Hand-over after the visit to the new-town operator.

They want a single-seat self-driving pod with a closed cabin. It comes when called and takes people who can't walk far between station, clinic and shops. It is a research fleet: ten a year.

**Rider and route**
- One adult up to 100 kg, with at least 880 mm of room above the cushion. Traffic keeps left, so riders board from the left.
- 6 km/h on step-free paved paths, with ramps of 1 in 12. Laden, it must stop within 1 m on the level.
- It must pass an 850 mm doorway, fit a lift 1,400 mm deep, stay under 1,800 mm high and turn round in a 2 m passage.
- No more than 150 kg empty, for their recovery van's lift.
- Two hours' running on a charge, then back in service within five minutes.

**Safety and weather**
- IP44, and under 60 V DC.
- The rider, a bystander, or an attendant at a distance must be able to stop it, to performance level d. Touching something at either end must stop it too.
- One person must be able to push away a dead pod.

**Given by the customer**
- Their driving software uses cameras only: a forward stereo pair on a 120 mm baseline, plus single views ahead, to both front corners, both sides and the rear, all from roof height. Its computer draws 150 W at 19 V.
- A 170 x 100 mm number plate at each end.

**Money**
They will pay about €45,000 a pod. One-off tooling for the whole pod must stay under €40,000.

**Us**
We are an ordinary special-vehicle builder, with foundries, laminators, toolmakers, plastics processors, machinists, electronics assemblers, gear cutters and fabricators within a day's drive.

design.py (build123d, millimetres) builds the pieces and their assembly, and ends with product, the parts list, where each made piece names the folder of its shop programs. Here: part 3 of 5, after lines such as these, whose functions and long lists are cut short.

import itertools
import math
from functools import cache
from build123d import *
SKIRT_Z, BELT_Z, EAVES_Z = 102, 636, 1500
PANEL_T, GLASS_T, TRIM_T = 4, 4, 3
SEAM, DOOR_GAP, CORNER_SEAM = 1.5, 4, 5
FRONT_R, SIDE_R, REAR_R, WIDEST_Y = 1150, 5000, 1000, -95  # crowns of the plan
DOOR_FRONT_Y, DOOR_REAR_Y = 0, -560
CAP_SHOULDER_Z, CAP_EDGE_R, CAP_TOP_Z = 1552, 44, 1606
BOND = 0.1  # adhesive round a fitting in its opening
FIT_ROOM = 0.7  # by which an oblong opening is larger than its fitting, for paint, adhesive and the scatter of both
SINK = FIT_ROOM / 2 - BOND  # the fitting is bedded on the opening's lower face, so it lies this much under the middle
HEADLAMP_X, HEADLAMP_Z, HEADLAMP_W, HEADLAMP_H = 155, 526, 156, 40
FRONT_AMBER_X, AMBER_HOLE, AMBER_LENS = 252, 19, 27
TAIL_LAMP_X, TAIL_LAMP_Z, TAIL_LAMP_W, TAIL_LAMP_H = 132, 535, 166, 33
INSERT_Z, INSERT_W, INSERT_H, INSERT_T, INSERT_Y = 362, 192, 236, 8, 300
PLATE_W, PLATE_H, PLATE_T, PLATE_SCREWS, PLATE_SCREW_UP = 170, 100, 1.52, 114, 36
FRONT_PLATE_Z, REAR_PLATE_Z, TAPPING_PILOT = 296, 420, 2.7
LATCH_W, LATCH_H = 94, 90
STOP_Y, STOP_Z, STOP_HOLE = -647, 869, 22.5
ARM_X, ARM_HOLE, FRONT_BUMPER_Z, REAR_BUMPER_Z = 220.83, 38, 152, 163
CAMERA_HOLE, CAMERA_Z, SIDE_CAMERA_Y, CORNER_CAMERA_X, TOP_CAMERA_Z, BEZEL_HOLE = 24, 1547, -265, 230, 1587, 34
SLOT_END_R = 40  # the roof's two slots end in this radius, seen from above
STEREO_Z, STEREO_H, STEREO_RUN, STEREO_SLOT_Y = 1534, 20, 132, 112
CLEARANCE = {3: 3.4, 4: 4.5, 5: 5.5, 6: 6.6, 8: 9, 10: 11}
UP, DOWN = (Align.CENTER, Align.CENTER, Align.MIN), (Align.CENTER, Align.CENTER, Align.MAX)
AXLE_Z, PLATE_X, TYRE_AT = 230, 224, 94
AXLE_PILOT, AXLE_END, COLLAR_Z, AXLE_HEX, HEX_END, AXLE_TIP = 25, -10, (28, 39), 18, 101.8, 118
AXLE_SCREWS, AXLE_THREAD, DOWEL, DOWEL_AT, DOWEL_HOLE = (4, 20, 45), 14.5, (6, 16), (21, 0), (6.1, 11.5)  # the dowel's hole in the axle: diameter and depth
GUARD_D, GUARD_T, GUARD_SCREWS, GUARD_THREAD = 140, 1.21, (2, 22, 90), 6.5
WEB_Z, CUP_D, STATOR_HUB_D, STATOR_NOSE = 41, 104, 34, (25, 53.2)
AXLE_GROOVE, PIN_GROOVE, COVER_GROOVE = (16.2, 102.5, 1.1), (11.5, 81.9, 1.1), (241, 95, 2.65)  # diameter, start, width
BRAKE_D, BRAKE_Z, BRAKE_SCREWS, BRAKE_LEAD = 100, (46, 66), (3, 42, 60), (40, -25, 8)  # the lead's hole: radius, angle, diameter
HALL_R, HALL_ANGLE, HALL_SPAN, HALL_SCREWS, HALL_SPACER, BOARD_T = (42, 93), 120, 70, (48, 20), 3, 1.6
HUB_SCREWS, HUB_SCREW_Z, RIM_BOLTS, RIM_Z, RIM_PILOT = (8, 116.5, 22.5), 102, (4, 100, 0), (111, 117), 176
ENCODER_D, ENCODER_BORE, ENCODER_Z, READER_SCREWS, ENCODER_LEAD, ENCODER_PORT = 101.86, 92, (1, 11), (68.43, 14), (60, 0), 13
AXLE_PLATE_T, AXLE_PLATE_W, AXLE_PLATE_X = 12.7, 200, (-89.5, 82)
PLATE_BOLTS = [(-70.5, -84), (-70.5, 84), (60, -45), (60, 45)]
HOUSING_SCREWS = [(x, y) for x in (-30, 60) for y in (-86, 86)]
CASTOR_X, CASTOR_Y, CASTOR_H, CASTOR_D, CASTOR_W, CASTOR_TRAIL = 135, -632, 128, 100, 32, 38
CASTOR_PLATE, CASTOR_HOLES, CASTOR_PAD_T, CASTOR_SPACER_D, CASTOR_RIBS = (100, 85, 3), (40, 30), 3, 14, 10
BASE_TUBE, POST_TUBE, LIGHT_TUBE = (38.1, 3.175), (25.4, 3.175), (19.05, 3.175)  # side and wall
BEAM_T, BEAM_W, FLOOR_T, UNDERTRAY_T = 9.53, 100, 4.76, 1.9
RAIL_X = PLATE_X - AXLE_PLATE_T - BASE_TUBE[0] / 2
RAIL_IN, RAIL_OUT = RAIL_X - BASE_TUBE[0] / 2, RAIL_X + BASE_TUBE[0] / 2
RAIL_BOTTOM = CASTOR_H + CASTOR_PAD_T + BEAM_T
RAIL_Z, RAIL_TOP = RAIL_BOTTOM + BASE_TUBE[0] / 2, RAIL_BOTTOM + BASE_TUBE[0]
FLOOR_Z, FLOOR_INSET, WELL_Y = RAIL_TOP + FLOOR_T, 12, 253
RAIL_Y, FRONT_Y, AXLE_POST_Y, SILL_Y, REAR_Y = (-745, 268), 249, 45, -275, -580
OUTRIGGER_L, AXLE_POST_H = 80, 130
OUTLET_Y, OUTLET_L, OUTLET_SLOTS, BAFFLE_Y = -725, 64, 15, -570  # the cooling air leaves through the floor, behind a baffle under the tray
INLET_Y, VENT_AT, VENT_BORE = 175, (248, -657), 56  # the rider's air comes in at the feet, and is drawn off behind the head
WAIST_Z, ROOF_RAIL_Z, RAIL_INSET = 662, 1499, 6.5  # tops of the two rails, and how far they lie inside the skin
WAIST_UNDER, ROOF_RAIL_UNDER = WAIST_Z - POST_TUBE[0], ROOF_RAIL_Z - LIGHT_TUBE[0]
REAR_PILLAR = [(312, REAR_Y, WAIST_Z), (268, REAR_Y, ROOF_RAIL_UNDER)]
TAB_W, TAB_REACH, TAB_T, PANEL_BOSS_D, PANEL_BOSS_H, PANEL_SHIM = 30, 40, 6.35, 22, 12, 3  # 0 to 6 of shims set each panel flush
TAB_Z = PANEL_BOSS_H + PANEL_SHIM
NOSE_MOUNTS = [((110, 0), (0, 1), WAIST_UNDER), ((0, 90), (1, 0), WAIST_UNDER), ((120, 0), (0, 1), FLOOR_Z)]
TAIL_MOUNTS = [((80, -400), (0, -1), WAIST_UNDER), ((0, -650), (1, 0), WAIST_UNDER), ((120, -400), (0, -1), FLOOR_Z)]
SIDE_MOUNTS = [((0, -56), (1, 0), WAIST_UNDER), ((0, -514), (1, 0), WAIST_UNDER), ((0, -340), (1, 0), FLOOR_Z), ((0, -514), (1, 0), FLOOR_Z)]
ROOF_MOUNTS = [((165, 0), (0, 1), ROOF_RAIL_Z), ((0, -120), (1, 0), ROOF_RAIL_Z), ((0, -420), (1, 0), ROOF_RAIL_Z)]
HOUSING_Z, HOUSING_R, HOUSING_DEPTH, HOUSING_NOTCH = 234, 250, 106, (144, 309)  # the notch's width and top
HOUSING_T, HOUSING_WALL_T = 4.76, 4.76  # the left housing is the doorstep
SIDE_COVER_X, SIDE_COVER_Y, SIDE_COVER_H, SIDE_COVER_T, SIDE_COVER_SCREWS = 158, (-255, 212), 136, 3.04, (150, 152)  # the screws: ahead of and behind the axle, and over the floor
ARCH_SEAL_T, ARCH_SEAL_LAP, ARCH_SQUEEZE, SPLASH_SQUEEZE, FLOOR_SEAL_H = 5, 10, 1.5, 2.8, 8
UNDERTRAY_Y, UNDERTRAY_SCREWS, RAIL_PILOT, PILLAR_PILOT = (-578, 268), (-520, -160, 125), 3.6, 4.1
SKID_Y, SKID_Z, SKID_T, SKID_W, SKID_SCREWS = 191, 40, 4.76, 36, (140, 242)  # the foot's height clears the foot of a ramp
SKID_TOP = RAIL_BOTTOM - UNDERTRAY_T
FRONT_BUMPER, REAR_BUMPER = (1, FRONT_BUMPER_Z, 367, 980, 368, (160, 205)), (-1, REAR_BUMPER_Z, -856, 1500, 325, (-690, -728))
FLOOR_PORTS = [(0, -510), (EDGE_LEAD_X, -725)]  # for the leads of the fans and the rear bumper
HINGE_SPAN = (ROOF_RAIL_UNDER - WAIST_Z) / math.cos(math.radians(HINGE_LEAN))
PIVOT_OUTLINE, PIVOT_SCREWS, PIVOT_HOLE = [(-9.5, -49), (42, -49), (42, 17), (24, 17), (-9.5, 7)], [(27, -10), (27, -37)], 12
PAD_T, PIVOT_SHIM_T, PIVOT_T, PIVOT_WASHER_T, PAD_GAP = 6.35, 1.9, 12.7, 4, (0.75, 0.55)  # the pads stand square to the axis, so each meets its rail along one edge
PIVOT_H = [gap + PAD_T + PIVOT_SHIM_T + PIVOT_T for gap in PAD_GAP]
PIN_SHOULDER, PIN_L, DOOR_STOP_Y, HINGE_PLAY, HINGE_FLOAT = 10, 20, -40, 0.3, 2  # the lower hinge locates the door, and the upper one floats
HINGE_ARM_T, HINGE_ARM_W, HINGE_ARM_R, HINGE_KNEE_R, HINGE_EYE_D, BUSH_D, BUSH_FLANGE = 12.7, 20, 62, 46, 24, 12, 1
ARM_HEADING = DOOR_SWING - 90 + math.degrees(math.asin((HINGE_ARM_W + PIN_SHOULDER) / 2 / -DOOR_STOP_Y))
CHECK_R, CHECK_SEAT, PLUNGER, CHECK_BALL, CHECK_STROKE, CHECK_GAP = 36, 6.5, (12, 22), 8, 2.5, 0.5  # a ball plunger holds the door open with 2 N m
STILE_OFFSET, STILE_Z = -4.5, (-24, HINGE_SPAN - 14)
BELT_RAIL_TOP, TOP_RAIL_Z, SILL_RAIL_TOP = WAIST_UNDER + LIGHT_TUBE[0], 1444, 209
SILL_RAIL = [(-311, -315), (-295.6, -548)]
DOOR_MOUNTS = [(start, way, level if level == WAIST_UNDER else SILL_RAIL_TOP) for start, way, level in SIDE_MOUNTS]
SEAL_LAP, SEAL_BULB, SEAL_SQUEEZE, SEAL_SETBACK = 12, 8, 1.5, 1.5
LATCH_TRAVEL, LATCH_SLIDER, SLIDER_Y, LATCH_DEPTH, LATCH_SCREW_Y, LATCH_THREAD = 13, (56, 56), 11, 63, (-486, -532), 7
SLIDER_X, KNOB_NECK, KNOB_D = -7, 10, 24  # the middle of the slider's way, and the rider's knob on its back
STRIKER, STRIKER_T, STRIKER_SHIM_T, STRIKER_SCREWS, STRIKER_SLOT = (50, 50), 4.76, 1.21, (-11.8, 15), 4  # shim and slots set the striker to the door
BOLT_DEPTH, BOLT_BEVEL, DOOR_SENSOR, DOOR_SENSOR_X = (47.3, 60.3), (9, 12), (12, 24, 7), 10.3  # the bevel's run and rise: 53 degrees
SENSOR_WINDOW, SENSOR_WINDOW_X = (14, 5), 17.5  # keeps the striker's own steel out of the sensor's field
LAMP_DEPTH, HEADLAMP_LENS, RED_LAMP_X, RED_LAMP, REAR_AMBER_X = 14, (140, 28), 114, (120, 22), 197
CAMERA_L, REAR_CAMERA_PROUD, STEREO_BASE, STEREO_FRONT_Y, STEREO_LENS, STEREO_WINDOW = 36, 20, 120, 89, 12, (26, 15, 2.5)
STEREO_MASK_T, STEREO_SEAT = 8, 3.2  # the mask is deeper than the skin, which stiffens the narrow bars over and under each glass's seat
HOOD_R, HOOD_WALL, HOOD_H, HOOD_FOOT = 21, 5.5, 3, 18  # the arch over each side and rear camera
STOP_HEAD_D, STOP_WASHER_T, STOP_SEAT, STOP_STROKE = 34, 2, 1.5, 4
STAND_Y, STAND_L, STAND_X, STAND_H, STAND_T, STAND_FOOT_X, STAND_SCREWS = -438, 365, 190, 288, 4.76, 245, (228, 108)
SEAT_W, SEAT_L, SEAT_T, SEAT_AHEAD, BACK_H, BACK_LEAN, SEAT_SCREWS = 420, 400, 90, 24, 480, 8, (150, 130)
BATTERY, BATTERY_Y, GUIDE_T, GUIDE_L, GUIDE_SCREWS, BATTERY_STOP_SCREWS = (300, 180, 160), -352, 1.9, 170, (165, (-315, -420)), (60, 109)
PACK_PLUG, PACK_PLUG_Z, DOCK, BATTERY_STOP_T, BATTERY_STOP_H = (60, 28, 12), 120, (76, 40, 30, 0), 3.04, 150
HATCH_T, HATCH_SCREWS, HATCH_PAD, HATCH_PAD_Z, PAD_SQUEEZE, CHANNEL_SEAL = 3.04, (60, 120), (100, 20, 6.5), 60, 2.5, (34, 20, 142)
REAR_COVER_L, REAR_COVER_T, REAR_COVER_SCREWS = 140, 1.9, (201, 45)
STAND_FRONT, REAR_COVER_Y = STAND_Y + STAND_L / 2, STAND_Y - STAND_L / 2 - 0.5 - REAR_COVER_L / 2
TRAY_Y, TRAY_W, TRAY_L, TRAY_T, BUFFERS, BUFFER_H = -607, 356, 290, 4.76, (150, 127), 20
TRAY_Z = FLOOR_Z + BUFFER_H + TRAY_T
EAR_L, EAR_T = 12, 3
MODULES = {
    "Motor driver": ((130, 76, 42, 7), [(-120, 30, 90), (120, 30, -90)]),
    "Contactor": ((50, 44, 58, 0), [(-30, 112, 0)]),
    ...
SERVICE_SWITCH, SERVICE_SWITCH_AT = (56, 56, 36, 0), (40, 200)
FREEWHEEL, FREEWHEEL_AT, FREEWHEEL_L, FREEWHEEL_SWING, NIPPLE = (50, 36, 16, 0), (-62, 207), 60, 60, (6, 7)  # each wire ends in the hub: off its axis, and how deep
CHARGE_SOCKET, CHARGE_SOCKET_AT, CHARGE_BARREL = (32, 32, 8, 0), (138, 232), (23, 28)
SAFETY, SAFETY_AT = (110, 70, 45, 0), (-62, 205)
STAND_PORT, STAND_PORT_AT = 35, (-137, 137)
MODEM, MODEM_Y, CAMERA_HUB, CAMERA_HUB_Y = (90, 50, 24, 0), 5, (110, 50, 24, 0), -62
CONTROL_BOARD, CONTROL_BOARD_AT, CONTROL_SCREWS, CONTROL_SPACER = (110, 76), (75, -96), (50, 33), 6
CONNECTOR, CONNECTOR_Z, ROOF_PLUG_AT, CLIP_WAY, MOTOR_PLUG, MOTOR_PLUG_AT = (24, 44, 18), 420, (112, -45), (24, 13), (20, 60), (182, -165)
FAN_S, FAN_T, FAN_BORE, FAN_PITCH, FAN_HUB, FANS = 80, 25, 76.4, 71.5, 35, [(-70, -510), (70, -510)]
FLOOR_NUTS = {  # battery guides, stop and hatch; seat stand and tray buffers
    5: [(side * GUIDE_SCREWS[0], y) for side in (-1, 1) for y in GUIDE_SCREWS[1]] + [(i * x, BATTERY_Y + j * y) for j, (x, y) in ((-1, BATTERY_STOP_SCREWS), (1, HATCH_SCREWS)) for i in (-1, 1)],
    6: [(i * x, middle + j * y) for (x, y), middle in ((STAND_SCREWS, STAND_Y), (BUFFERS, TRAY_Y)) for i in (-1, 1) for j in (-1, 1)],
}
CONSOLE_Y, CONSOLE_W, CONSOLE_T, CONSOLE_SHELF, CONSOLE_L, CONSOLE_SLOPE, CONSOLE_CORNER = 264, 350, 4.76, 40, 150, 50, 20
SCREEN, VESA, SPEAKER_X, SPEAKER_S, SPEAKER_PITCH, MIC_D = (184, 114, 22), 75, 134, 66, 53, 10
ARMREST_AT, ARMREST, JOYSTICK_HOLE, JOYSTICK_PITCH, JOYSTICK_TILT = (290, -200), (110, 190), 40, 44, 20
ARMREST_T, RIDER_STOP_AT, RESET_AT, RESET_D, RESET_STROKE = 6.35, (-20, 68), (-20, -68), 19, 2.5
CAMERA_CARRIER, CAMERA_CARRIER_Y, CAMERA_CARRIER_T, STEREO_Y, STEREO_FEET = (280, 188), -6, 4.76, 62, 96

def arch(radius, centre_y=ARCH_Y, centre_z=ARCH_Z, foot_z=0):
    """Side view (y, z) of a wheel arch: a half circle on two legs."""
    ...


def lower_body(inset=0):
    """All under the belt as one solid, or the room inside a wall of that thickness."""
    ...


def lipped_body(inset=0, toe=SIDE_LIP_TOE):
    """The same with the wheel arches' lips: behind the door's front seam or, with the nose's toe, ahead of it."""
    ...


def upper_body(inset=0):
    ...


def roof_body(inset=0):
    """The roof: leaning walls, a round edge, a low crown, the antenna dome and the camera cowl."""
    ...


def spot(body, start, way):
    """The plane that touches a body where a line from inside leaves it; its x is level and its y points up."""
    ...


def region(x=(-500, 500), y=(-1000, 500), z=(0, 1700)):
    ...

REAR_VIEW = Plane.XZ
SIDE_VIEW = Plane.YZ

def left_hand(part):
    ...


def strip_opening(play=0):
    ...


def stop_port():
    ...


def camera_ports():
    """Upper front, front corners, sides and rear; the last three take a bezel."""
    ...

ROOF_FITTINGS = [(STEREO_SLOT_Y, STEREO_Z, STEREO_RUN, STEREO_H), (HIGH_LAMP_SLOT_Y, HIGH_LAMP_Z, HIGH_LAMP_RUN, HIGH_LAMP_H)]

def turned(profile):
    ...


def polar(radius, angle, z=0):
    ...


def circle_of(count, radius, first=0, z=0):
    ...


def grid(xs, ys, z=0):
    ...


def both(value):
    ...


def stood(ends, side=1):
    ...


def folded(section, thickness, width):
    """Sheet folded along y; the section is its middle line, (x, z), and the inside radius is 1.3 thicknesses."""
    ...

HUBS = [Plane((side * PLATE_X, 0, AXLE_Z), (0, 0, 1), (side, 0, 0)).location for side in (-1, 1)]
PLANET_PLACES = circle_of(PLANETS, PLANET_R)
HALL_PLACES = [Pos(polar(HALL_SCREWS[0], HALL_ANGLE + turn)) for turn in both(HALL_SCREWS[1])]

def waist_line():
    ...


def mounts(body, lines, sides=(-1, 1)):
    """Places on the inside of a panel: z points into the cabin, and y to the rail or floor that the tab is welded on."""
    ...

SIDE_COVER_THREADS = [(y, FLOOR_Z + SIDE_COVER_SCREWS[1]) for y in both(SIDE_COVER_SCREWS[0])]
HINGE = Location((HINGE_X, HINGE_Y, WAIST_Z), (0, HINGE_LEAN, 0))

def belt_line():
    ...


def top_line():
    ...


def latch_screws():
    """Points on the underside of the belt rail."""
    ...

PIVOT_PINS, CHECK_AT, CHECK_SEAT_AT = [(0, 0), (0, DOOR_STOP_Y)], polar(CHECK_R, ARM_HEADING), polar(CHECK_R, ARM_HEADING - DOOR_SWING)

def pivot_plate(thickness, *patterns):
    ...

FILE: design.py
def make_pivot_pad():
    return pivot_plate(PAD_T, (PIVOT_SCREWS, PIVOT_HOLE))


def make_pivot_shim():
    """Cut in several thicknesses, of which one is picked."""
    return pivot_plate(PIVOT_SHIM_T, (PIVOT_SCREWS + PIVOT_PINS, CLEARANCE[8]))


def make_pivot_block():
    """Carries the hinge pin and the stop pin; the ball of the door check runs over it and drops into a hole."""
    return pivot_plate(PIVOT_T, (PIVOT_SCREWS + PIVOT_PINS, 8), ([CHECK_SEAT_AT], CHECK_SEAT))


def make_hinge_arm():
    """A gooseneck: it swings the door out clear of the quarter pane, and its first leg meets the stop. Both are tapped for the door check, so that the two are alike."""
    knee, elbow = polar(HINGE_KNEE_R, ARM_HEADING), polar(HINGE_ARM_R, -6)
    with BuildPart() as arm:
        with BuildSketch():
            Circle(HINGE_EYE_D / 2)
            for start, end in ((Vector(), knee), (knee, elbow)):
                SlotCenterPoint((start + end) / 2, end, HINGE_ARM_W)
            SlotArc(CenterArc((0, 0), HINGE_ARM_R, -6, -90), HINGE_ARM_W)
            with Locations((STILE_OFFSET + LIGHT_TUBE[0] / 2, -HINGE_ARM_R)):
                Rectangle(40, 30, align=(Align.MAX, Align.CENTER), mode=Mode.SUBTRACT)
            Circle(BUSH_D / 2, mode=Mode.SUBTRACT)
            with Locations(CHECK_AT):
                Circle(PLUNGER[0] / 2, mode=Mode.SUBTRACT)
        extrude(amount=HINGE_ARM_T)
    return arm.part


def make_hinge_bush():
    """Short, so that a pin that leans by a degree doesn't bind."""
    bore = PIN_SHOULDER + 0.06
    return turned([(bore, -5), (BUSH_D, -5, 0.4), (BUSH_D, 0), (18, 0), (18, BUSH_FLANGE), (bore, BUSH_FLANGE, 0.3)])


def make_hinge_screw():
    """ISO 7379, 10 x 20."""
    with BuildPart() as pin:
        add(turned([(0, -13), (8, -13, 0.8), (8, -2.8), (6.25, -2.8), (6.25, 0), (PIN_SHOULDER - 0.04, 0, 0.25), (PIN_SHOULDER - 0.04, PIN_L), (16, PIN_L), (16, PIN_L + 7, 0.6), (0, PIN_L + 7)]))
        with BuildSketch(Plane.XY.offset(PIN_L + 7)):
            RegularPolygon(2.5, 6, major_radius=False)
        extrude(amount=-4.2, mode=Mode.SUBTRACT)
    return pin.part


def make_door_check_body():
    """The ball looks out of the end at z = 0."""
    d, length = PLUNGER
    with BuildPart() as body:
        add(turned([(7.8, 0), (d, 0, 1), (d, length, 1), (0, length), (0, 13.7), (CHECK_BALL + 0.1, 13.7), (CHECK_BALL + 0.1, 0.5), (7.8, 0.5)]))
        with Locations((0, 0, length)):
            Box(d, 2, 2.5, align=DOWN, mode=Mode.SUBTRACT)
    return body.part


def make_door_check_ball():
    """Pressed in by the pivot block."""
    with BuildPart() as ball:
        with Locations((0, 0, CHECK_BALL / 2 - CHECK_GAP)):
            Sphere(CHECK_BALL / 2)
    return ball.part


def door_strip(room, skin, back, proud=SEAL_SQUEEZE):
    """A P strip: its tail is stuck inside the fixed skin, and its hollow bulb stands out toward the door. The bulb is drawn flat and full"""
    with BuildPart() as strip:
        add(room)
        add(skin(PANEL_T - proud), mode=Mode.INTERSECT)
        add(back(RAIL_INSET + 0.5), mode=Mode.SUBTRACT)
        add(region() - region(y=(DOOR_REAR_Y, DOOR_FRONT_Y)) - skin(PANEL_T), mode=Mode.SUBTRACT)
    return strip.part


def make_door_seal():
    """Round the front, top and back of the window's opening."""
    room = region(x=(-500, 0), y=(DOOR_REAR_Y - SEAL_LAP, DOOR_FRONT_Y + SEAL_LAP), z=(BELT_Z, ROOF_RAIL_Z - 1))
    room -= region(y=(DOOR_REAR_Y + SEAL_BULB, DOOR_FRONT_Y - SEAL_BULB), z=(0, ROOF_RAIL_UNDER + 2))
    room -= region(y=(-1000, DOOR_REAR_Y + SEAL_BULB), z=(0, BELT_Z + LATCH_H))
    return door_strip(room, upper_body, upper_body)


def make_front_door_seal():
    """The same strip down the front of the opening; it fills the arch's lip down to the arch seal."""
    return door_strip(region(x=(-500, 0), y=(DOOR_FRONT_Y - SEAL_BULB, DOOR_FRONT_Y + SEAL_LAP), z=(HOUSING_Z + HOUSING_R + ARCH_SEAL_T, BELT_Z)), lipped_body, lower_body)


def make_rear_door_seal():
    """From the floor up past the latch; there it ends in plain sponge, set back from the bolt's way and tapered to the latch's upright face."""
    across = (DOOR_REAR_Y - SEAL_LAP, DOOR_REAR_Y + SEAL_BULB)
    with BuildPart() as seal:
        add(door_strip(region(x=(-500, 0), y=[y - SEAL_SETBACK for y in across], z=(BELT_Z, BELT_Z + LATCH_H)), upper_body, upper_body, 2 * SEAL_SQUEEZE))
        split(bisect_by=latch_plane().offset(SEAL_SQUEEZE - GLASS_T), keep=Keep.BOTTOM)
        add(door_strip(region(x=(-500, 0), y=across, z=(FLOOR_Z + 1, BELT_Z)), lower_body, lower_body))
    return seal.part


@cache
def latch_plane():
    """Upright, in the middle of the window's notch; its x points to the rear."""
    skin = spot(upper_body(), (0, DOOR_REAR_Y + (LATCH_W + DOOR_GAP / 2) / 2, BELT_Z + LATCH_H / 2), (-1, 0, 0))
    return Plane(skin.origin, skin.x_dir, skin.x_dir.cross(Vector(0, 0, 1)))


LATCH_FACE = (LATCH_W - DOOR_GAP / 2 - 1, LATCH_H - SEAM - 0.5)
LATCH_SEAT = BELT_RAIL_TOP - BELT_Z - LATCH_H / 2
BOLT_TIP = LATCH_FACE[0] / 2 - 2.5  # it swings clear of the pillar's cover


def latch_threads():
    return [latch_plane().to_local_coords(at + Vector(0, 0, LIGHT_TUBE[0])) for at in latch_screws()]


def make_latch_case():
    wide, high = LATCH_SLIDER
    with BuildPart() as case:
        with BuildSketch():
            RectangleRounded(*LATCH_FACE, 6)
        extrude(amount=-GLASS_T)
        with Locations((SLIDER_X, LATCH_SEAT, -2)):
            Box(wide + LATCH_TRAVEL + 5, 68, LATCH_DEPTH - 2, align=(Align.CENTER, Align.MIN, Align.MAX))
        with Locations((SLIDER_X, SLIDER_Y)):
            Box(wide + LATCH_TRAVEL, high + 0.4, 2 * BOLT_DEPTH[1] + 0.4, mode=Mode.SUBTRACT)
            Box(KNOB_NECK + LATCH_TRAVEL + 1, KNOB_NECK + 1, 2 * LATCH_DEPTH, mode=Mode.SUBTRACT)
        with Locations((wide / 2, SLIDER_Y, -sum(BOLT_DEPTH) / 2)):
            Box(30, 20.4, BOLT_DEPTH[1] - BOLT_DEPTH[0] + 0.4, mode=Mode.SUBTRACT)
        with Locations(*(Location(at, (-90, 0, 0)) for at in latch_threads())):
            Cylinder(2, LATCH_THREAD, align=UP, mode=Mode.SUBTRACT)
    return case.part


def make_latch_slider():
    """The finger plate outside, the knob inside, and the bolt, whose bevel rides over the striker."""
    wide, high = LATCH_SLIDER
    near, far = BOLT_DEPTH
    with BuildPart() as slider:
        with BuildSketch(Plane.XY.offset(0.2)), Locations((1, 1)):
            RectangleRounded(wide + 10, high + 21, 3)
        extrude(amount=1.5)
        with Locations((SLIDER_X + LATCH_TRAVEL / 2, SLIDER_Y, 1)):
            Box(wide, high, far + 1, align=DOWN)
            add(turned([(0, -far), (KNOB_NECK, -far), (KNOB_NECK, -LATCH_DEPTH - 13), (KNOB_D, -LATCH_DEPTH - 13, 1), (KNOB_D, -LATCH_DEPTH - 23, 3), (0, -LATCH_DEPTH - 23)]))
            with Locations((-14, 0)):
                Box(20, high - 6, 32, mode=Mode.SUBTRACT)
        with BuildSketch(Plane.XZ.offset(-SLIDER_Y)):
            Polygon((0, -far), (BOLT_TIP - BOLT_BEVEL[0], -far), (BOLT_TIP, BOLT_BEVEL[1] - far), (BOLT_TIP, -near), (0, -near), align=None)
        extrude(amount=10, both=True)
    return slider.part


def striker_plate(thickness):
    with BuildPart() as plate:
        with BuildSketch():
            RectangleRounded(*STRIKER, 8)
            with Locations(*grid(STRIKER_SCREWS[:1], both(STRIKER_SCREWS[1]))):
                SlotCenterToCenter(STRIKER_SLOT, CLEARANCE[5], mode=Mode.SUBTRACT)
        extrude(amount=thickness)
    return plate.part


def make_striker():
    """The bolt bears on the bar ahead of the sensor's window."""
    with BuildPart() as striker:
        add(striker_plate(STRIKER_T))
        with BuildSketch(), Locations((SENSOR_WINDOW_X, 0)):
            SlotOverall(*SENSOR_WINDOW, rotation=90)
        extrude(amount=STRIKER_T, mode=Mode.SUBTRACT)
    return striker.part


def make_striker_shim():
    """Cut in several thicknesses, of which one is picked."""
    with BuildPart() as shim:
        add(striker_plate(STRIKER_SHIM_T))
        split(bisect_by=Plane.YZ.offset(STRIKER_SCREWS[0] + POST_TUBE[0] / 2), keep=Keep.BOTTOM)
    return shim.part


STRIKER_UP = 32  # along the rear pillar, whose inner face is its +x
PILLAR_PILOTS = [(POST_TUBE[0] / 2, 0, STRIKER_UP + z) for z in both(STRIKER_SCREWS[1])]


def make_door_contact():
    """Looks at the tip of the zinc bolt, which it sees only when that is out behind the striker; the striker's slots set it 1 mm off."""
    with BuildPart() as sensor:
        Box(*DOOR_SENSOR, align=UP)
        fillet(sensor.edges().filter_by(Axis.Z), 2)
    return sensor.part


# ================================================================ lamps, cameras and plates
def make_headlamp_bezel():
    with BuildPart() as bezel:
        with BuildSketch():
            RectangleRounded(HEADLAMP_W - 1.6, HEADLAMP_H - FIT_ROOM, 5)
            RectangleRounded(HEADLAMP_LENS[0] + FIT_ROOM, HEADLAMP_LENS[1] + FIT_ROOM, 3, mode=Mode.SUBTRACT)
        extrude(amount=-8)
        with Locations(Location((0, 0, -FRONT_R), (90, 0, 0))):
            Cylinder(FRONT_R, HEADLAMP_H, rotation=(0, 0, -90), mode=Mode.INTERSECT)  # flush with the nose
    return bezel.part


def make_headlamp():
    """Six LEDs, each in its own reflector."""
    with BuildPart() as lamp:
        with BuildSketch(Plane.XY.offset(-2.5)):
            RectangleRounded(*HEADLAMP_LENS, 3)
        extrude(amount=2.5 - LAMP_DEPTH)
        with Locations((0, 0, -2.5)), GridLocations(HEADLAMP_LENS[0] / 6.2, 0, 6, 1):
            Cone(4, 10, 4, align=DOWN, mode=Mode.SUBTRACT)
    return lamp.part


def make_amber_lamp():
    with BuildPart() as lamp:
        add(turned([(0, -16), (AMBER_HOLE - 2 * BOND, -16), (AMBER_HOLE - 2 * BOND, BOND), (AMBER_LENS, BOND), (AMBER_LENS, 6), (0, 6)]))
        fillet(lamp.edges().sort_by(Axis.Z)[-1], 5)
    return lamp.part


@cache
def tail_spot(x):
    """Upright on the tail, at the height of the lamps' housings."""
    skin = spot(lower_body(), (x, -400, TAIL_LAMP_Z - SINK), (0, -1, 0))
    return Plane(skin.origin, skin.x_dir, skin.x_dir.cross(Vector(0, 0, 1)))


@cache
def make_tail_lamp_housing_right():
    with BuildPart() as housing:
        with BuildSketch(REAR_VIEW), Locations((TAIL_LAMP_X, TAIL_LAMP_Z - SINK)):
            SlotOverall(TAIL_LAMP_W - FIT_ROOM, TAIL_LAMP_H - FIT_ROOM)
        extrude(amount=1000)
        add(lower_body(), mode=Mode.INTERSECT)
        add(lower_body(10), mode=Mode.SUBTRACT)
        with BuildSketch(tail_spot(RED_LAMP_X)):
            SlotOverall(RED_LAMP[0] + FIT_ROOM, RED_LAMP[1] + FIT_ROOM)
        with BuildSketch(tail_spot(REAR_AMBER_X)):
            Circle(AMBER_HOLE / 2)
        extrude(amount=30, both=True, mode=Mode.SUBTRACT)
    return housing.part


def make_tail_lamp_housing_left():
    return left_hand(make_tail_lamp_housing_right())


def make_tail_lamp():
    with BuildPart() as lamp:
        with BuildSketch(Plane.XY.offset(1)):
            SlotOverall(*RED_LAMP)
        extrude(amount=-LAMP_DEPTH)
        fillet(lamp.faces().sort_by(Axis.Z)[-1].edges(), 2.5)
    return lamp.part


@cache
def light_strip():
    """A flexible strip as it lies in the right side's slot."""
    with BuildPart() as strip:
        extrude(SIDE_VIEW * strip_opening(BOND), amount=500)
        add(lower_body(1), mode=Mode.INTERSECT)
        add(lower_body(6), mode=Mode.SUBTRACT)
    return strip.part


def roof_filler(fitting, thickness=PANEL_T):
    """It seats on the two ramps that end its slot."""
    y, z, run, high = fitting
    with BuildPart() as filler:
        with BuildSketch(Plane.XY.offset(z)), Locations((0, y)):
            SlotCenterToCenter(run, 2 * (SLOT_END_R - BOND))
        extrude(amount=high / 2, both=True)
        add(roof_body(), mode=Mode.INTERSECT)
        add(roof_body(thickness), mode=Mode.SUBTRACT)
    return filler.part


@cache
def stereo_windows():
    return [spot(roof_body(), (x, 0, STEREO_Z), (0, 1, 0)) for x in both(STEREO_BASE / 2)]


def make_stereo_mask():
    """Its windows are wider than the lenses, so a roof that sits 2 mm off doesn't shade them. Behind each glass the opening runs level, clear of the lens."""
    wide, high, _ = STEREO_WINDOW
    with BuildPart() as mask:
        add(roof_filler(ROOF_FITTINGS[0], STEREO_MASK_T))
        for window in stereo_windows():
            with BuildSketch(window):
                RectangleRounded(wide + FIT_ROOM, high + FIT_ROOM, 3 + FIT_ROOM / 2)
            extrude(amount=STEREO_SEAT, both=True, mode=Mode.SUBTRACT)
            with BuildSketch(Plane.XZ.offset(-window.origin.Y)), Locations((window.origin.X, STEREO_Z)):
                RectangleRounded(wide, high, 3)
            extrude(amount=2 * STEREO_MASK_T, mode=Mode.SUBTRACT)
    return mask.part


def make_stereo_window():
    with BuildPart() as window:
        with BuildSketch(Plane.XY.offset(-0.5)):
            RectangleRounded(*STEREO_WINDOW[:2], 3)
        extrude(amount=-STEREO_WINDOW[2])
    return window.part


def make_camera():
    body = CAMERA_HOLE - 2 * BOND
    with BuildPart() as camera:
        add(turned([(0, -CAMERA_L), (body, -CAMERA_L, 1), (body, 0, 1), (body - 5, 0), (body - 7, -3), (0, -3)]))
        with Locations((0, 0, -9)):
            Sphere(9)  # lens
    return camera.part


def make_camera_bezel():
    """With an arched hood, whose back follows the round edge of the roof."""
    outer, edge_r = BEZEL_HOLE - 2 * BOND, CAP_EDGE_R + 4
    with BuildPart() as bezel:
        with BuildSketch(Plane.XY.offset(HOOD_H)):
            add(arch(HOOD_R, 0, 0, -HOOD_FOOT))
            add(arch(HOOD_R - HOOD_WALL, 0, 0, -HOOD_R), mode=Mode.SUBTRACT)
        extrude(amount=-3 * HOOD_H)
        with BuildSketch(Plane.YZ), Locations((CAP_SHOULDER_Z - CAMERA_Z + edge_r, 2 * BOND)):
            RectangleRounded(4 * edge_r, 4 * edge_r, edge_r, align=Align.MAX)
        extrude(amount=HOOD_R, both=True, mode=Mode.SUBTRACT)
        add(turned([(CAMERA_HOLE, -12), (outer, -12, 0.5), (outer, 2), (outer - 4, 2), (CAMERA_HOLE, -2)]))
    return bezel.part


def make_nose_insert():
    with BuildPart() as insert:
        with BuildSketch():
            RectangleRounded(INSERT_W - FIT_ROOM, INSERT_H - FIT_ROOM, 8 - FIT_ROOM / 2)
            with Locations(*grid(both(PLATE_SCREWS / 2), [FRONT_PLATE_Z + PLATE_SCREW_UP - INSERT_Z])):
                Circle(TAPPING_PILOT / 2, mode=Mode.SUBTRACT)
        extrude(amount=-INSERT_T)
    return insert.part


def make_number_plate():
    with BuildPart() as plate:
        with BuildSketch():
            RectangleRounded(PLATE_W, PLATE_H, 8)
            with Locations(*grid(both(PLATE_SCREWS / 2), [PLATE_SCREW_UP])):
                Circle(2, mode=Mode.SUBTRACT)
        extrude(amount=PLATE_T)
    return plate.part


def make_plate_boss():
    """Gives a screw of the rear plate its length of thread; its face is cut to the crown of the tail."""
    with BuildPart() as boss:
        Cylinder(6, 16)
        split(bisect_by=Plane((0, 0, 0), z_dir=(PLATE_SCREWS / 2, 0, REAR_R)), keep=Keep.BOTTOM)
        Hole(TAPPING_PILOT / 2, 10)
    return boss.part

def make_stop_body():
    """For a 22.3 hole (IEC 60947); two contact blocks behind the thread, and a collar that the head sinks into."""
    floor, rim = STOP_SEAT + 1, STOP_SEAT + 1.5 + STOP_STROKE
    return turned([(0, -36), (21, -36), (21, -16), (22, -16), (22, STOP_SEAT), (STOP_HEAD_D, STOP_SEAT), (STOP_HEAD_D, rim, 1), (STOP_HEAD_D - 3.6, rim), (STOP_HEAD_D - 3.6, floor),
                   (10.2, floor), (10.2, 0), (14.2, 0), (14.2, -8), (0, -8)])


def make_stop_head():
    under = STOP_SEAT + 1 + STOP_STROKE
    with BuildPart() as head:
        with Locations((0, 0, under)):
            Cylinder(STOP_HEAD_D / 2 - 2, 5.5, align=UP)
        fillet(head.edges().sort_by(Axis.Z)[-1], 4)
        add(turned([(0, -3), (14, -3), (14, 0), (10, 0), (10, under), (0, under)]))  # the plunger is captive in the body
    return head.part


def make_reset_body():
    return turned([(0, -30), (RESET_D - 2, -30), (RESET_D - 2, -16), (RESET_D, -16), (RESET_D, 0), (22, 0), (22, 2, 0.8), (14.7, 2), (14.7, -0.5 - RESET_STROKE), (0, -0.5 - RESET_STROKE)])


def make_reset_cap():
    return turned([(0, -0.5), (14.5, -0.5), (14.5, 2.3, 0.25), (0, 2.3)])


# ================================================================ seat, battery and electronics
def zigzag(x, height, thickness, foot):
    """A foot on the floor and a wall at x, as the middle line of a sheet."""
    return [(foot, thickness / 2), (x, thickness / 2), (x, height - thickness / 2)]


STAND = zigzag(-STAND_X, STAND_H, STAND_T, -STAND_FOOT_X) + zigzag(STAND_X, STAND_H, STAND_T, STAND_FOOT_X)[::-1]
GUIDE = zigzag(BATTERY[0] / 2 + 1.5, BATTERY[2] + GUIDE_T + 0.5, GUIDE_T, GUIDE_SCREWS[0] + 10)
GUIDE += [(BATTERY[0] / 2 - 22, GUIDE[-1][1])]
BATTERY_STOP = zigzag(BATTERY[1] / 2 + 0.3 + BATTERY_STOP_T / 2, BATTERY_STOP_H, BATTERY_STOP_T, BATTERY_STOP_SCREWS[1] + 10)
DOCK_PLACE = Plane((BATTERY_STOP[1][0] + BATTERY_STOP_T / 2, 0, PACK_PLUG_Z), (0, 1, 0), (1, 0, 0)).location
HATCH = zigzag(STAND_FRONT - BATTERY_Y + HATCH_T / 2, STAND_H, HATCH_T, HATCH_SCREWS[1] + 12)
HATCH_W, HATCH_NOTCH = 2 * STAND_X + STAND_T, (SIDE_COVER_X - 1, SIDE_COVER_H + SIDE_COVER_T)  # it passes between the side covers
REAR_COVER_X = STAND_X + (STAND_T - REAR_COVER_T) / 2
REAR_COVER = zigzag(-REAR_COVER_X, STAND_H, REAR_COVER_T, -RAIL_OUT) + zigzag(REAR_COVER_X, STAND_H, REAR_COVER_T, RAIL_OUT)[::-1]
TRAY = zigzag(-TRAY_W / 2, 32, TRAY_T, 0)[:0:-1] + zigzag(TRAY_W / 2, 32, TRAY_T, 0)[1:]
CONSOLE = [(0, CONSOLE_T / 2), (CONSOLE_SHELF, CONSOLE_T / 2), tuple(Vector(CONSOLE_SHELF, CONSOLE_T / 2) + polar(CONSOLE_L, -CONSOLE_SLOPE))[:2]]
CONSOLE_FACE = Location((CONSOLE_SHELF, 0, CONSOLE_T / 2), (0, CONSOLE_SLOPE, 0)) * Location((CONSOLE_L / 2 + 2, 0, CONSOLE_T / 2), (0, 0, 90))


def on_wall(side, at, facing=1):
    """A place on a wall of the seat stand that faces out or, with -1, in."""
    return Plane((side * (STAND_X + facing * STAND_T / 2), *at), (0, 1, 0), (side * facing, 0, 0)).location


SERVICE_SWITCH_PLACE, FREEWHEEL_PLACE, CHARGE_PLACE = (on_wall(-1, at) for at in (SERVICE_SWITCH_AT, FREEWHEEL_AT, CHARGE_SOCKET_AT))
SAFETY_PLACE, STAND_PORTS = on_wall(1, SAFETY_AT, -1), [on_wall(side, STAND_PORT_AT) for side in (-1, 1)]


def ears(size, place=Location()):
    return [place * at for at in grid(both(size[0] / 2 + EAR_L / 2), [0])]


def module_places(name):
    return [Location((x, y, 0), (0, 0, turn)) for x, y, turn in MODULES[name][1]]


MODULE_EARS = [ear for name, (size, _) in MODULES.items() for place in module_places(name) for ear in ears(size, place)]
STAND_EARS = ears(SERVICE_SWITCH, SERVICE_SWITCH_PLACE) + ears(FREEWHEEL, FREEWHEEL_PLACE) + ears(CHARGE_SOCKET, CHARGE_PLACE) + ears(SAFETY, SAFETY_PLACE)
CONTROL_POSTS = [Pos(CONTROL_BOARD_AT) * at for at in grid(*map(both, CONTROL_SCREWS))]


def with_holes(part, *patterns, depth=8):
    """The piece with round holes, each pattern (places, diameter), square to their places."""
    with BuildPart() as drilled:
        add(part)
        for places, d in patterns:
            with Locations(*places):
                Cylinder(d / 2, 2 * depth, mode=Mode.SUBTRACT)
    return drilled.part


def make_seat_stand():
    """With the hatch and the rear cover it shuts battery and electronics off from the cabin; their air comes and goes through the floor."""
    return with_holes(folded(STAND, STAND_T, STAND_L), (grid(*map(both, STAND_SCREWS)), CLEARANCE[6]), (grid(*map(both, SEAT_SCREWS), STAND_H), CLEARANCE[6]),
                      (STAND_EARS, 4), ([SERVICE_SWITCH_PLACE], 30), ([FREEWHEEL_PLACE, CHARGE_PLACE], CHARGE_BARREL[0] + 1), (STAND_PORTS, STAND_PORT))


def make_rear_cover():
    return with_holes(folded(REAR_COVER, REAR_COVER_T, REAR_COVER_L), (grid(*map(both, REAR_COVER_SCREWS)), CLEARANCE[4]))


def make_rear_cover_back():
    with BuildPart() as back:
        with BuildSketch() as outline:
            Rectangle(HATCH_W, STAND_H, align=(Align.CENTER, Align.MIN))
            fillet(outline.vertices().group_by(Axis.Y)[-1], 2.3 * REAR_COVER_T)
        extrude(amount=REAR_COVER_T)
    return back.part


def make_channel_seal():
    """Closes the way beside the battery; the cables pass through its notch."""
    with BuildPart() as seal:
        Box(*CHANNEL_SEAL, align=(Align.MAX, Align.CENTER, Align.MIN))
        Box(26, CHANNEL_SEAL[1], 38, align=(Align.MAX, Align.CENTER, Align.MIN), mode=Mode.SUBTRACT)
    return seal.part


GUIDE_Y = sum(GUIDE_SCREWS[1]) / 2


def make_battery_guide():
    return with_holes(folded(GUIDE, GUIDE_T, GUIDE_L - 30), (grid(GUIDE_SCREWS[:1], [y - GUIDE_Y for y in GUIDE_SCREWS[1]]), CLEARANCE[5]))


def make_battery_stop():
    """Carries the dock socket behind a window for the pack's plug."""
    with BuildPart() as stop:
        add(folded(BATTERY_STOP, BATTERY_STOP_T, GUIDE_L))
        with BuildSketch(DOCK_PLACE):
            RectangleRounded(PACK_PLUG[0] + 4, PACK_PLUG[1] + 4, 3)
        extrude(amount=-BATTERY_STOP_T, mode=Mode.SUBTRACT)
    return with_holes(stop.part, (grid(BATTERY_STOP_SCREWS[1:], both(BATTERY_STOP_SCREWS[0])), CLEARANCE[5]), (ears(DOCK, DOCK_PLACE), 4))


def plug_outline(play=0):
    """One corner is cut off as a key."""
    with BuildSketch() as outline:
        Rectangle(PACK_PLUG[0] + 2 * play, PACK_PLUG[1] + 2 * play)
        chamfer(outline.vertices().group_by(Axis.Y)[-1].sort_by(Axis.X)[-1], 8)
    return outline.sketch


def make_dock_socket():
    """Its contacts float 2 mm in the case, and mate as the pack slides home."""
    with BuildPart() as socket:
        add(module(DOCK))
        extrude(plug_outline(0.3), amount=PACK_PLUG[2] - BATTERY_STOP_T, mode=Mode.SUBTRACT)
        chamfer(socket.faces().sort_by(Axis.Z)[0].inner_wires().sort_by(SortBy.LENGTH)[-1].edges(), 2)
    return socket.part


def make_battery_hatch():
    """Shuts the stand, and its pad holds the pack in the socket."""
    half, high = HATCH_NOTCH
    with BuildPart() as hatch:
        add(folded(HATCH, HATCH_T, HATCH_W))
        add([region(y=y, z=(0, high)) for y in ((-500, -half), (half, 500))], mode=Mode.SUBTRACT)
    return with_holes(hatch.part, (grid(HATCH_SCREWS[1:], both(HATCH_SCREWS[0])), CLEARANCE[5]))


def make_hatch_pad():
    with BuildPart() as pad:
        Box(*HATCH_PAD[:2], HATCH_PAD[2] + PAD_SQUEEZE, align=UP)  # drawn free
    return pad.part


def make_thumb_screw():
    """M5 x 10; the knurl is left off"""
    return turned([(0, -10), (5, -10, 0.5), (5, 0), (10, 0), (10, 7.5), (20, 7.5, 0.5), (20, 11.5, 0.5), (0, 11.5)])


def make_electronics_tray():
    return with_holes(folded(TRAY, TRAY_T, TRAY_L), (grid(*map(both, BUFFERS)), CLEARANCE[6]), (MODULE_EARS, 4), (CONTROL_POSTS, 3))


SCREEN_SCREWS = grid(both(VESA / 2), both(VESA / 2))
SPEAKER_SCREWS = [Pos(-SPEAKER_X, 0) * at for at in grid(both(SPEAKER_PITCH / 2), both(SPEAKER_PITCH / 2))]


def make_console():
    grille = [Pos(-SPEAKER_X, 0) * at for at in [Location(), *circle_of(6, 12), *circle_of(12, 24)]]
    patterns = (SCREEN_SCREWS, CLEARANCE[4]), (SPEAKER_SCREWS, 4), (grille, 6), ([Pos(SPEAKER_X, 0)], MIC_D), ([Location()], 20)
    with BuildPart() as console:
        add(folded(CONSOLE, CONSOLE_T, CONSOLE_W))
        fillet([edge for edge in console.edges() if edge.length < 2 * CONSOLE_T and edge.center().X > CONSOLE[-1][0] - 1], CONSOLE_CORNER)  # next to the rider's knees
    return with_holes(console.part, *(([CONSOLE_FACE * at for at in places], d) for places, d in patterns))


JOYSTICK_SCREWS = grid(both(JOYSTICK_PITCH / 2), both(JOYSTICK_PITCH / 2))


def plate_with_holes(size, thickness, *patterns):
    with BuildPart() as plate:
        with BuildSketch():
            RectangleRounded(*size, 8)
        extrude(amount=thickness)
    return with_holes(plate.part, *patterns)


def make_armrest():
    return plate_with_holes(ARMREST, ARMREST_T, ([Location()], JOYSTICK_HOLE), ([Pos(RIDER_STOP_AT)], STOP_HOLE), ([Pos(RESET_AT)], RESET_D + 0.2), (JOYSTICK_SCREWS, 4))


CARRIER_SCREWS = grid(both(STEREO_FEET), [STEREO_Y]) + ears(MODEM, Pos(0, MODEM_Y)) + ears(CAMERA_HUB, Pos(0, CAMERA_HUB_Y))


def make_camera_carrier():
    return plate_with_holes(CAMERA_CARRIER, CAMERA_CARRIER_T, ([Pos(0, -CAMERA_CARRIER_Y) * at for at in CARRIER_SCREWS], 4))


def make_control_board():
    with BuildPart() as board:
        with BuildSketch():
            Rectangle(*CONTROL_BOARD)
            with Locations(*grid(*map(both, CONTROL_SCREWS))):
                Circle(1.6, mode=Mode.SUBTRACT)
        extrude(amount=BOARD_T)
    return board.part


def module(size):
    """A cased unit with an ear at each end and, if it has them, fins on top."""
    length, width, height, fins = size
    with BuildPart() as unit:
        Box(length, width, height, align=UP)
        fillet(unit.edges().filter_by(Axis.Z), 2)
        Box(length + 2 * EAR_L, min(width - 4, 24), EAR_T, align=UP)
        if fins:
            with Locations((0, 0, height)), GridLocations(0, width / (fins + 1), 1, fins):
                Box(length, 0.6 * width / (fins + 1), height / 4, align=DOWN, mode=Mode.SUBTRACT)
        with Locations(*ears(size)):
            Hole(CLEARANCE[4] / 2, 5)
    return unit.part


def make_service_switch():
    with BuildPart() as switch:
        add(module(SERVICE_SWITCH))
        with Locations((0, 0, SERVICE_SWITCH[2])):
            Cylinder(20, 5, align=UP)
            Box(10, 46, 18, align=UP)
    return switch.part


def make_freewheel_base():
    return with_holes(module(FREEWHEEL), ([Location()], 16.1), depth=FREEWHEEL[2])


def make_freewheel_lever():
    """Its hub draws both release cables as it turns; it points up for driving."""
    height = FREEWHEEL[2] + 0.2
    with BuildPart() as lever:
        add(turned([(0, 0), (16, 0), (16, height), (26, height), (26, height + 10, 1), (0, height + 10)]))
        with Locations(Location((0, 0, height + 5), (90, 0, 0))):
            Cylinder(4, FREEWHEEL_L, align=UP)
            with Locations((0, 0, FREEWHEEL_L)):
                Sphere(10)
    return lever.part


def make_charge_socket():
    d, length = CHARGE_BARREL
    with BuildPart() as socket:
        add(module(CHARGE_SOCKET))
        Cylinder(d / 2, length, align=DOWN)
        with Locations((0, 0, CHARGE_SOCKET[2])):
            Cylinder(d / 2 - 2, 18, align=DOWN, mode=Mode.SUBTRACT)
    return socket.part


def make_motor_plug():
    """A round, keyed plug and socket on an adhesive foot."""
    d, length = MOTOR_PLUG
    with BuildPart() as pair:
        Box(d - 4, length / 2, d / 2, align=UP)
        with Locations(Location((0, 0, d / 2 + 1), (90, 0, 0))):
            Cylinder(d / 2, length)
    return pair.part


def make_battery():
    with BuildPart() as pack:
        Box(*BATTERY, align=UP)
        fillet(pack.edges(), 8)
        with Locations((0, BATTERY[1] / 2, BATTERY[2] - 50)):
            Box(130, 50, 24, mode=Mode.SUBTRACT)  # grip
        extrude(Plane((0, -BATTERY[1] / 2, PACK_PLUG_Z), (1, 0, 0), (0, -1, 0)) * plug_outline(), amount=PACK_PLUG[2])
    return pack.part


def make_buffer():
    return turned([(0, -18), (6, -18, 0.7), (6, 0), (20, 0), (20, BUFFER_H), (6, BUFFER_H), (6, BUFFER_H - 7), (0, BUFFER_H - 7)])


def make_air_baffle():
    """Sends the fans' air over the tray instead of under it; the notch is for their leads."""
    with BuildPart() as baffle:
        Box(2 * STAND_X - 20, 20, BUFFER_H, align=UP)
        Box(12, 20, 13, align=UP, mode=Mode.SUBTRACT)
    return baffle.part


def make_fan_frame():
    with BuildPart() as frame:
        with BuildSketch(Plane.XY, Plane.XY.offset(FAN_T - 4)):
            RectangleRounded(FAN_S, FAN_S, 3.5)
        extrude(amount=4)
        Cylinder(FAN_S / 2 - 0.2, FAN_T, align=UP)
        Hole(FAN_BORE / 2, 2 * FAN_T)
        with Locations(*circle_of(4, 0)[:2]):
            Box(FAN_BORE + 1, 4, 3, align=UP)
        Cylinder(FAN_HUB / 2, 3, align=UP)
        with GridLocations(FAN_PITCH, FAN_PITCH, 2, 2):
            Hole(3.8 / 2, 2 * FAN_T)
    return frame.part


def make_fan_rotor():
    with BuildPart() as rotor:
        with Locations((0, 0, 3)):
            Cylinder(FAN_HUB / 2, FAN_T - 3.5, align=UP)
        with Locations(*circle_of(7, 25, z=FAN_T / 2 + 1)):
            Box(21, 22, 1.2, rotation=(42, 0, 0))
    return rotor.part


def make_seat():
    with BuildPart() as back:
        Box(SEAT_W, 70, BACK_H, align=UP)
        fillet(back.edges(), 30)
    with BuildPart() as seat:
        with Locations((0, SEAT_AHEAD)):
            Box(SEAT_W, SEAT_L, SEAT_T, align=UP)
        fillet(seat.edges().filter_by(Axis.Z), 40)
        fillet(seat.faces().sort_by(Axis.Z)[-1].edges(), 25)
        with Locations(Location((0, SEAT_AHEAD - SEAT_L / 2, 20), (BACK_LEAN, 0, 0))):
            add(back.part)
        with Locations(*grid(*map(both, SEAT_SCREWS))):
            Cylinder(3, 16, align=UP, mode=Mode.SUBTRACT)
    return seat.part


def make_lap_belt():
    half = SEAT_W / 2 + 1
    with BuildPart() as belt:
        add(folded([(-half, 10), (-half, SEAT_T + 1), (half, SEAT_T + 1), (half, 10)], 2, 47))
        with Locations((0, 0, SEAT_T + 1)):
            Box(70, 56, 16, align=UP)  # buckle
    return belt.part


def make_screen():
    with BuildPart() as screen:
        Box(*SCREEN, align=UP)
        fillet(screen.edges().filter_by(Axis.Z), 6)
        with Locations((0, 0, SCREEN[2])):
            Box(SCREEN[0] - 28, SCREEN[1] - 26, 2, mode=Mode.SUBTRACT)
        with GridLocations(VESA, VESA, 2, 2):
            Cylinder(2, 8, align=UP, mode=Mode.SUBTRACT)
    return screen.part


def make_speaker():
    with BuildPart() as speaker:
        with BuildSketch():
            RectangleRounded(SPEAKER_S, SPEAKER_S, 6)
            with GridLocations(SPEAKER_PITCH, SPEAKER_PITCH, 2, 2):
                Circle(CLEARANCE[4] / 2, mode=Mode.SUBTRACT)
        extrude(amount=EAR_T)
        add(turned([(0, 0), (62, 0), (62, 5), (36, 18), (45, 18), (45, 33), (0, 33)]))
        Cone(28, 8, 13, align=UP, mode=Mode.SUBTRACT)
    return speaker.part


def make_joystick_base():
    with BuildPart() as base:
        with BuildSketch():
            RectangleRounded(JOYSTICK_PITCH + 12, JOYSTICK_PITCH + 12, 6)
            with Locations(*JOYSTICK_SCREWS):
                Circle(CLEARANCE[4] / 2, mode=Mode.SUBTRACT)
        extrude(amount=EAR_T)
        add(turned([(0, -34), (JOYSTICK_HOLE - 1, -34), (JOYSTICK_HOLE - 1, 0), (42, 0), (36, 8), (0, 8)]))
        Sphere(12.1, mode=Mode.SUBTRACT)
        Cone(4.4, 4.4 + 9 * math.tan(math.radians(JOYSTICK_TILT)), 9, align=UP, mode=Mode.SUBTRACT)
    return base.part


def make_joystick_lever():
    with BuildPart() as lever:
        Sphere(12)
        Cylinder(4, 50, align=UP)
        with Locations((0, 0, 62)):
            Sphere(16)
    return lever.part


def make_stereo_camera():
    """On its foot; the origin is on the carrier, between the two screws."""
    eye = STEREO_Z - ROOF_RAIL_Z - CAMERA_CARRIER_T
    with BuildPart() as camera:
        Box(2 * STEREO_FEET + EAR_L, 24, EAR_T, align=UP)
        Box(80, 24, eye, align=UP)
        with Locations((0, 0, eye)):
            Box(STEREO_BASE + 50, 36, 30)
        with Locations(*(Location((x, 0, eye), (-90, 0, 0)) for x in both(STEREO_BASE / 2))):
            Cylinder(STEREO_LENS / 2, STEREO_FRONT_Y - STEREO_Y, align=UP)
        with Locations(*grid(both(STEREO_FEET), [0])):
            Hole(CLEARANCE[4] / 2, 5)
    return camera.part


def make_connector():
    """A sealed, keyed plug and socket on an adhesive foot."""
    with BuildPart() as pair:
        Box(*CONNECTOR, align=UP)
        fillet(pair.edges().filter_by(Axis.Y).group_by(Axis.Z)[-1], 4)
        with Locations((0, 0, CONNECTOR[2])):
            Box(8, 14, 4)
    return pair.part


def make_cable_clip():
    wide, high = CLIP_WAY
    with BuildPart() as clip:
        Box(wide + 3, 14, high + 3, align=UP)
        with Locations((0, 0, 1.5)):
            Box(wide, 14, high, align=UP, mode=Mode.SUBTRACT)
    return clip.part


# ================================================================ assembly
def copies(piece, places):
    return [place * piece for place in places]


def within(frames, *places):
    return [frame * place for frame in frames for place in places]


def in_hubs(z, *places):
    return within(HUBS, *(Pos(Z=z) * place for place in places or [Location()]))


def facing(origin, x_dir, z_dir):
    return Plane(origin, x_dir, z_dir).location


def line_ends(line):
    return [facing(line @ end, (0, 0, 1), line % end * way) for end, way in ((0, -1), (1, 1))]


def at_points(points, z):
    return [Pos(x, y, z) for x, y in points]


if __name__ == "__main__":
    FLIP, SIDES = Rot(X=180), (-1, 1)
    bumpers = {b: Location((0, b[2] - b[0] * b[3], b[1]), (0, 0, 90 - 90 * b[0])) for b in (FRONT_BUMPER, REAR_BUMPER)}
    arms = {b: [facing((side * ARM_X, b[5][0] - 15 * b[0], b[1]), (side, 0, 0), (0, b[0], 0)) for side in SIDES] for b in bumpers}
    castors = grid(both(CASTOR_X), [CASTOR_Y], CASTOR_H)
    plate_bolts = at_points(PLATE_BOLTS, 0)
    plate_back = -AXLE_PLATE_T - BASE_TUBE[0]
    pins = [HINGE * Pos(Z=PIVOT_H[0]), HINGE * Pos(Z=HINGE_SPAN - PIVOT_H[1]) * Rot(Y=180)]  # on the faces of the two blocks
    pads = [HINGE * Pos(Z=PAD_GAP[0]), HINGE * Pos(Z=HINGE_SPAN - PAD_GAP[1] - PAD_T)]
    pad_backs = [pads[0] * place * FLIP for place in at_points(PIVOT_SCREWS, 0)] + within(pads[1:], *at_points(PIVOT_SCREWS, PAD_T))
    door_check = HINGE * Pos(CHECK_AT) * Pos(Z=HINGE_SPAN - PIVOT_H[1] - CHECK_GAP) * FLIP
    sill = facing((*SILL_RAIL[0], SILL_RAIL_TOP - LIGHT_TUBE[0] / 2), (0, 0, 1), Vector(SILL_RAIL[1]) - Vector(SILL_RAIL[0]))
    stile = HINGE * Pos(STILE_OFFSET, -HINGE_ARM_R, STILE_Z[0])
    latch = latch_plane().location
    striker = stood(REAR_PILLAR, -1) * facing((POST_TUBE[0] / 2 + STRIKER_SHIM_T, -STRIKER_SCREWS[0], STRIKER_UP), (0, 1, 0), (1, 0, 0))
    stop = stop_port()[0].location
    bezels = [spot(lower_body(), (x, 0, HEADLAMP_Z - SINK), (0, 1, 0)).location for x in both(HEADLAMP_X)]
    headlamps = within(bezels, Pos(Y=-SINK))
    cameras = [plane.location for plane, _ in camera_ports()]
    insert = facing((0, INSERT_Y, INSERT_Z - SINK), (-1, 0, 0), (0, 1, 0))
    plates = [insert * Pos(0, FRONT_PLATE_Z - INSERT_Z), spot(lower_body(), (0, -400, REAR_PLATE_Z), (0, -1, 0)).location * Pos(Z=BOND)]
    plate_screws = grid(both(PLATE_SCREWS / 2), [PLATE_SCREW_UP])
    stand, tray = Pos(0, STAND_Y, FLOOR_Z), Pos(0, TRAY_Y, TRAY_Z)
    seat = stand * Pos(Z=STAND_H)
    battery_stop, hatch = (Location((0, BATTERY_Y, FLOOR_Z), (0, 0, turn)) for turn in both(90))
    dock, rear_cover, freewheel = battery_stop * DOCK_PLACE, Pos(0, REAR_COVER_Y, FLOOR_Z), stand * FREEWHEEL_PLACE
    console = Location((0, CONSOLE_Y, WAIST_Z), (0, 0, -90))
    joystick = Pos(*ARMREST_AT, WAIST_Z + ARMREST_T)
    stops = [(stop, PANEL_T), (joystick * Pos(RIDER_STOP_AT), ARMREST_T)]  # outside and at the rider's hand, each with its panel's thickness
    reset = joystick * Pos(RESET_AT)
    carrier_top = Pos(Z=ROOF_RAIL_Z + CAMERA_CARRIER_T)
    fans = [place * FLIP for place in at_points(FANS, RAIL_TOP)]
    hall_z = WEB_Z - HALL_SPACER - BOARD_T
    screwed_panels = {
        "Nose": (mounts(lower_body(PANEL_T), NOSE_MOUNTS), ["Waist rail-1", "Waist rail-1", "Floor-1"] * 2),
        "Tail": (mounts(lower_body(PANEL_T), TAIL_MOUNTS), ["Waist rail-1", "Waist rail-1", "Floor-1"] * 2),
        "Side panel": (mounts(lower_body(PANEL_T), SIDE_MOUNTS, [1]), ["Waist rail-1"] * 2 + ["Floor-1"] * 2),
        "Roof cap": (mounts(roof_body(PANEL_T), ROOF_MOUNTS), ["Roof rail-1"] * 3 + ["Roof rail-2"] * 3),
        "Door skin": (mounts(lower_body(PANEL_T), DOOR_MOUNTS, [-1]), ["Door belt rail-1"] * 2 + ["Door sill rail-1"] * 2),
    }
    bosses = [place for places, _ in screwed_panels.values() for place in places]

    # Places of the pieces that go in along their own z
    at = {
        "Panel boss": bosses,
        "Panel shim": within(bosses, Pos(Z=PANEL_BOSS_H)),
        "Panel tab": within(bosses, Pos(Z=TAB_Z)),
        "Panel screw": within(bosses, Pos(Z=TAB_Z + TAB_T)),
        "Clinch nut M5": within(at_points(FLOOR_NUTS[5], RAIL_TOP), FLIP),
        "Clinch nut M6": within(at_points(FLOOR_NUTS[6], RAIL_TOP), FLIP),
        "Undertray screw": within(grid(both(RAIL_X), UNDERTRAY_SCREWS, RAIL_BOTTOM - UNDERTRAY_T) + grid(both(RAIL_X), SKID_SCREWS, SKID_TOP - SKID_T), FLIP),
        "Filter mat": [Pos(0, FANS[0][1], RAIL_BOTTOM), Pos(0, INLET_Y, RAIL_BOTTOM), Pos(0, OUTLET_Y, RAIL_TOP) * FLIP],
        "Castor spacer": within(castors, *(Pos(Z=CASTOR_PAD_T) * place * FLIP for place in grid(*map(both, CASTOR_HOLES)))),
        "Castor bolt": within(castors, *(place * FLIP for place in grid(*map(both, CASTOR_HOLES), -CASTOR_PLATE[2] - 1.6))),
        "Castor washer": within(castors, *(place * FLIP for place in grid(*map(both, CASTOR_HOLES), -CASTOR_PLATE[2]))),
        "Arm screw": [facing((side * RAIL_IN, y, b[1]), (0, 0, 1), (-side, 0, 0)) for b in bumpers for side in SIDES for y in b[5]],
        "Arm sleeve": [facing((side * RAIL_IN, y, b[1]), (0, 0, 1), (side, 0, 0)) for side in SIDES for b in bumpers for y in b[5]],
        "Plate sleeve": in_hubs(plate_back, *plate_bolts),
        "Tube plug": [facing((side * RAIL_X, y, RAIL_Z), (1, 0, 0), (0, way, 0)) for side in SIDES for way, y in zip(SIDES, RAIL_Y)]
                     + [facing((side * (RAIL_OUT + OUTRIGGER_L), y, RAIL_Z), (0, 1, 0), (side, 0, 0)) for side in SIDES for y in (SILL_Y, REAR_Y)]
                     + grid(both(RAIL_X), both(AXLE_POST_Y), FLOOR_Z + AXLE_POST_H),
        "Waist plug": line_ends(waist_line()),
        "Door plug": [min(line_ends(line), key=lambda place: place.position.Y) for line in (belt_line(), top_line())]
                     + [place for tube, length in ((sill, math.dist(*SILL_RAIL)), (stile, STILE_Z[1] - STILE_Z[0])) for place in (tube * FLIP, tube * Pos(Z=length))],
        "Grommet": at_points(FLOOR_PORTS, FLOOR_Z),
        "Plate bolt": in_hubs(plate_back - 2, *(place * FLIP for place in plate_bolts)),
        "Plate washer": in_hubs(0, *plate_bolts, *(Pos(Z=plate_back) * place * FLIP for place in plate_bolts)),
        "Plate nut": in_hubs(2, *plate_bolts),
        "Housing screw": in_hubs(HOUSING_WALL_T, *at_points(HOUSING_SCREWS, 0)),
        "Side cover screw": [facing((side * (PLATE_X - SIDE_COVER_T), y, z), (0, 0, 1), (-side, 0, 0)) for side in SIDES for y, z in SIDE_COVER_THREADS],
        "Reader screw": in_hubs(6.8, *grid(READER_SCREWS[:1], both(READER_SCREWS[1]))),
        "Axle dowel": in_hubs(-DOWEL[1] / 2, Pos(DOWEL_AT)),
        "Axle screw": in_hubs(-AXLE_PLATE_T, *(place * FLIP for place in circle_of(*AXLE_SCREWS))),
        "Guard screw": in_hubs(COLLAR_Z[0] + GUARD_T, *circle_of(*GUARD_SCREWS)),
        "Brake screw": in_hubs(WEB_Z, *(place * FLIP for place in circle_of(*BRAKE_SCREWS))),
        "Hall spacer": in_hubs(WEB_Z, *(place * FLIP for place in HALL_PLACES)),
        "Hall screw": in_hubs(hall_z, *(place * FLIP for place in HALL_PLACES)),
        "Planet pin": in_hubs(0, *PLANET_PLACES),
        "Planet circlip": in_hubs(PIN_GROOVE[1] + 0.05, *PLANET_PLACES),
        "Hub screw seal": in_hubs(HUB_SCREW_Z, *circle_of(*HUB_SCREWS)),
        "Hub screw": in_hubs(HUB_SCREW_Z + 1, *circle_of(*HUB_SCREWS)),
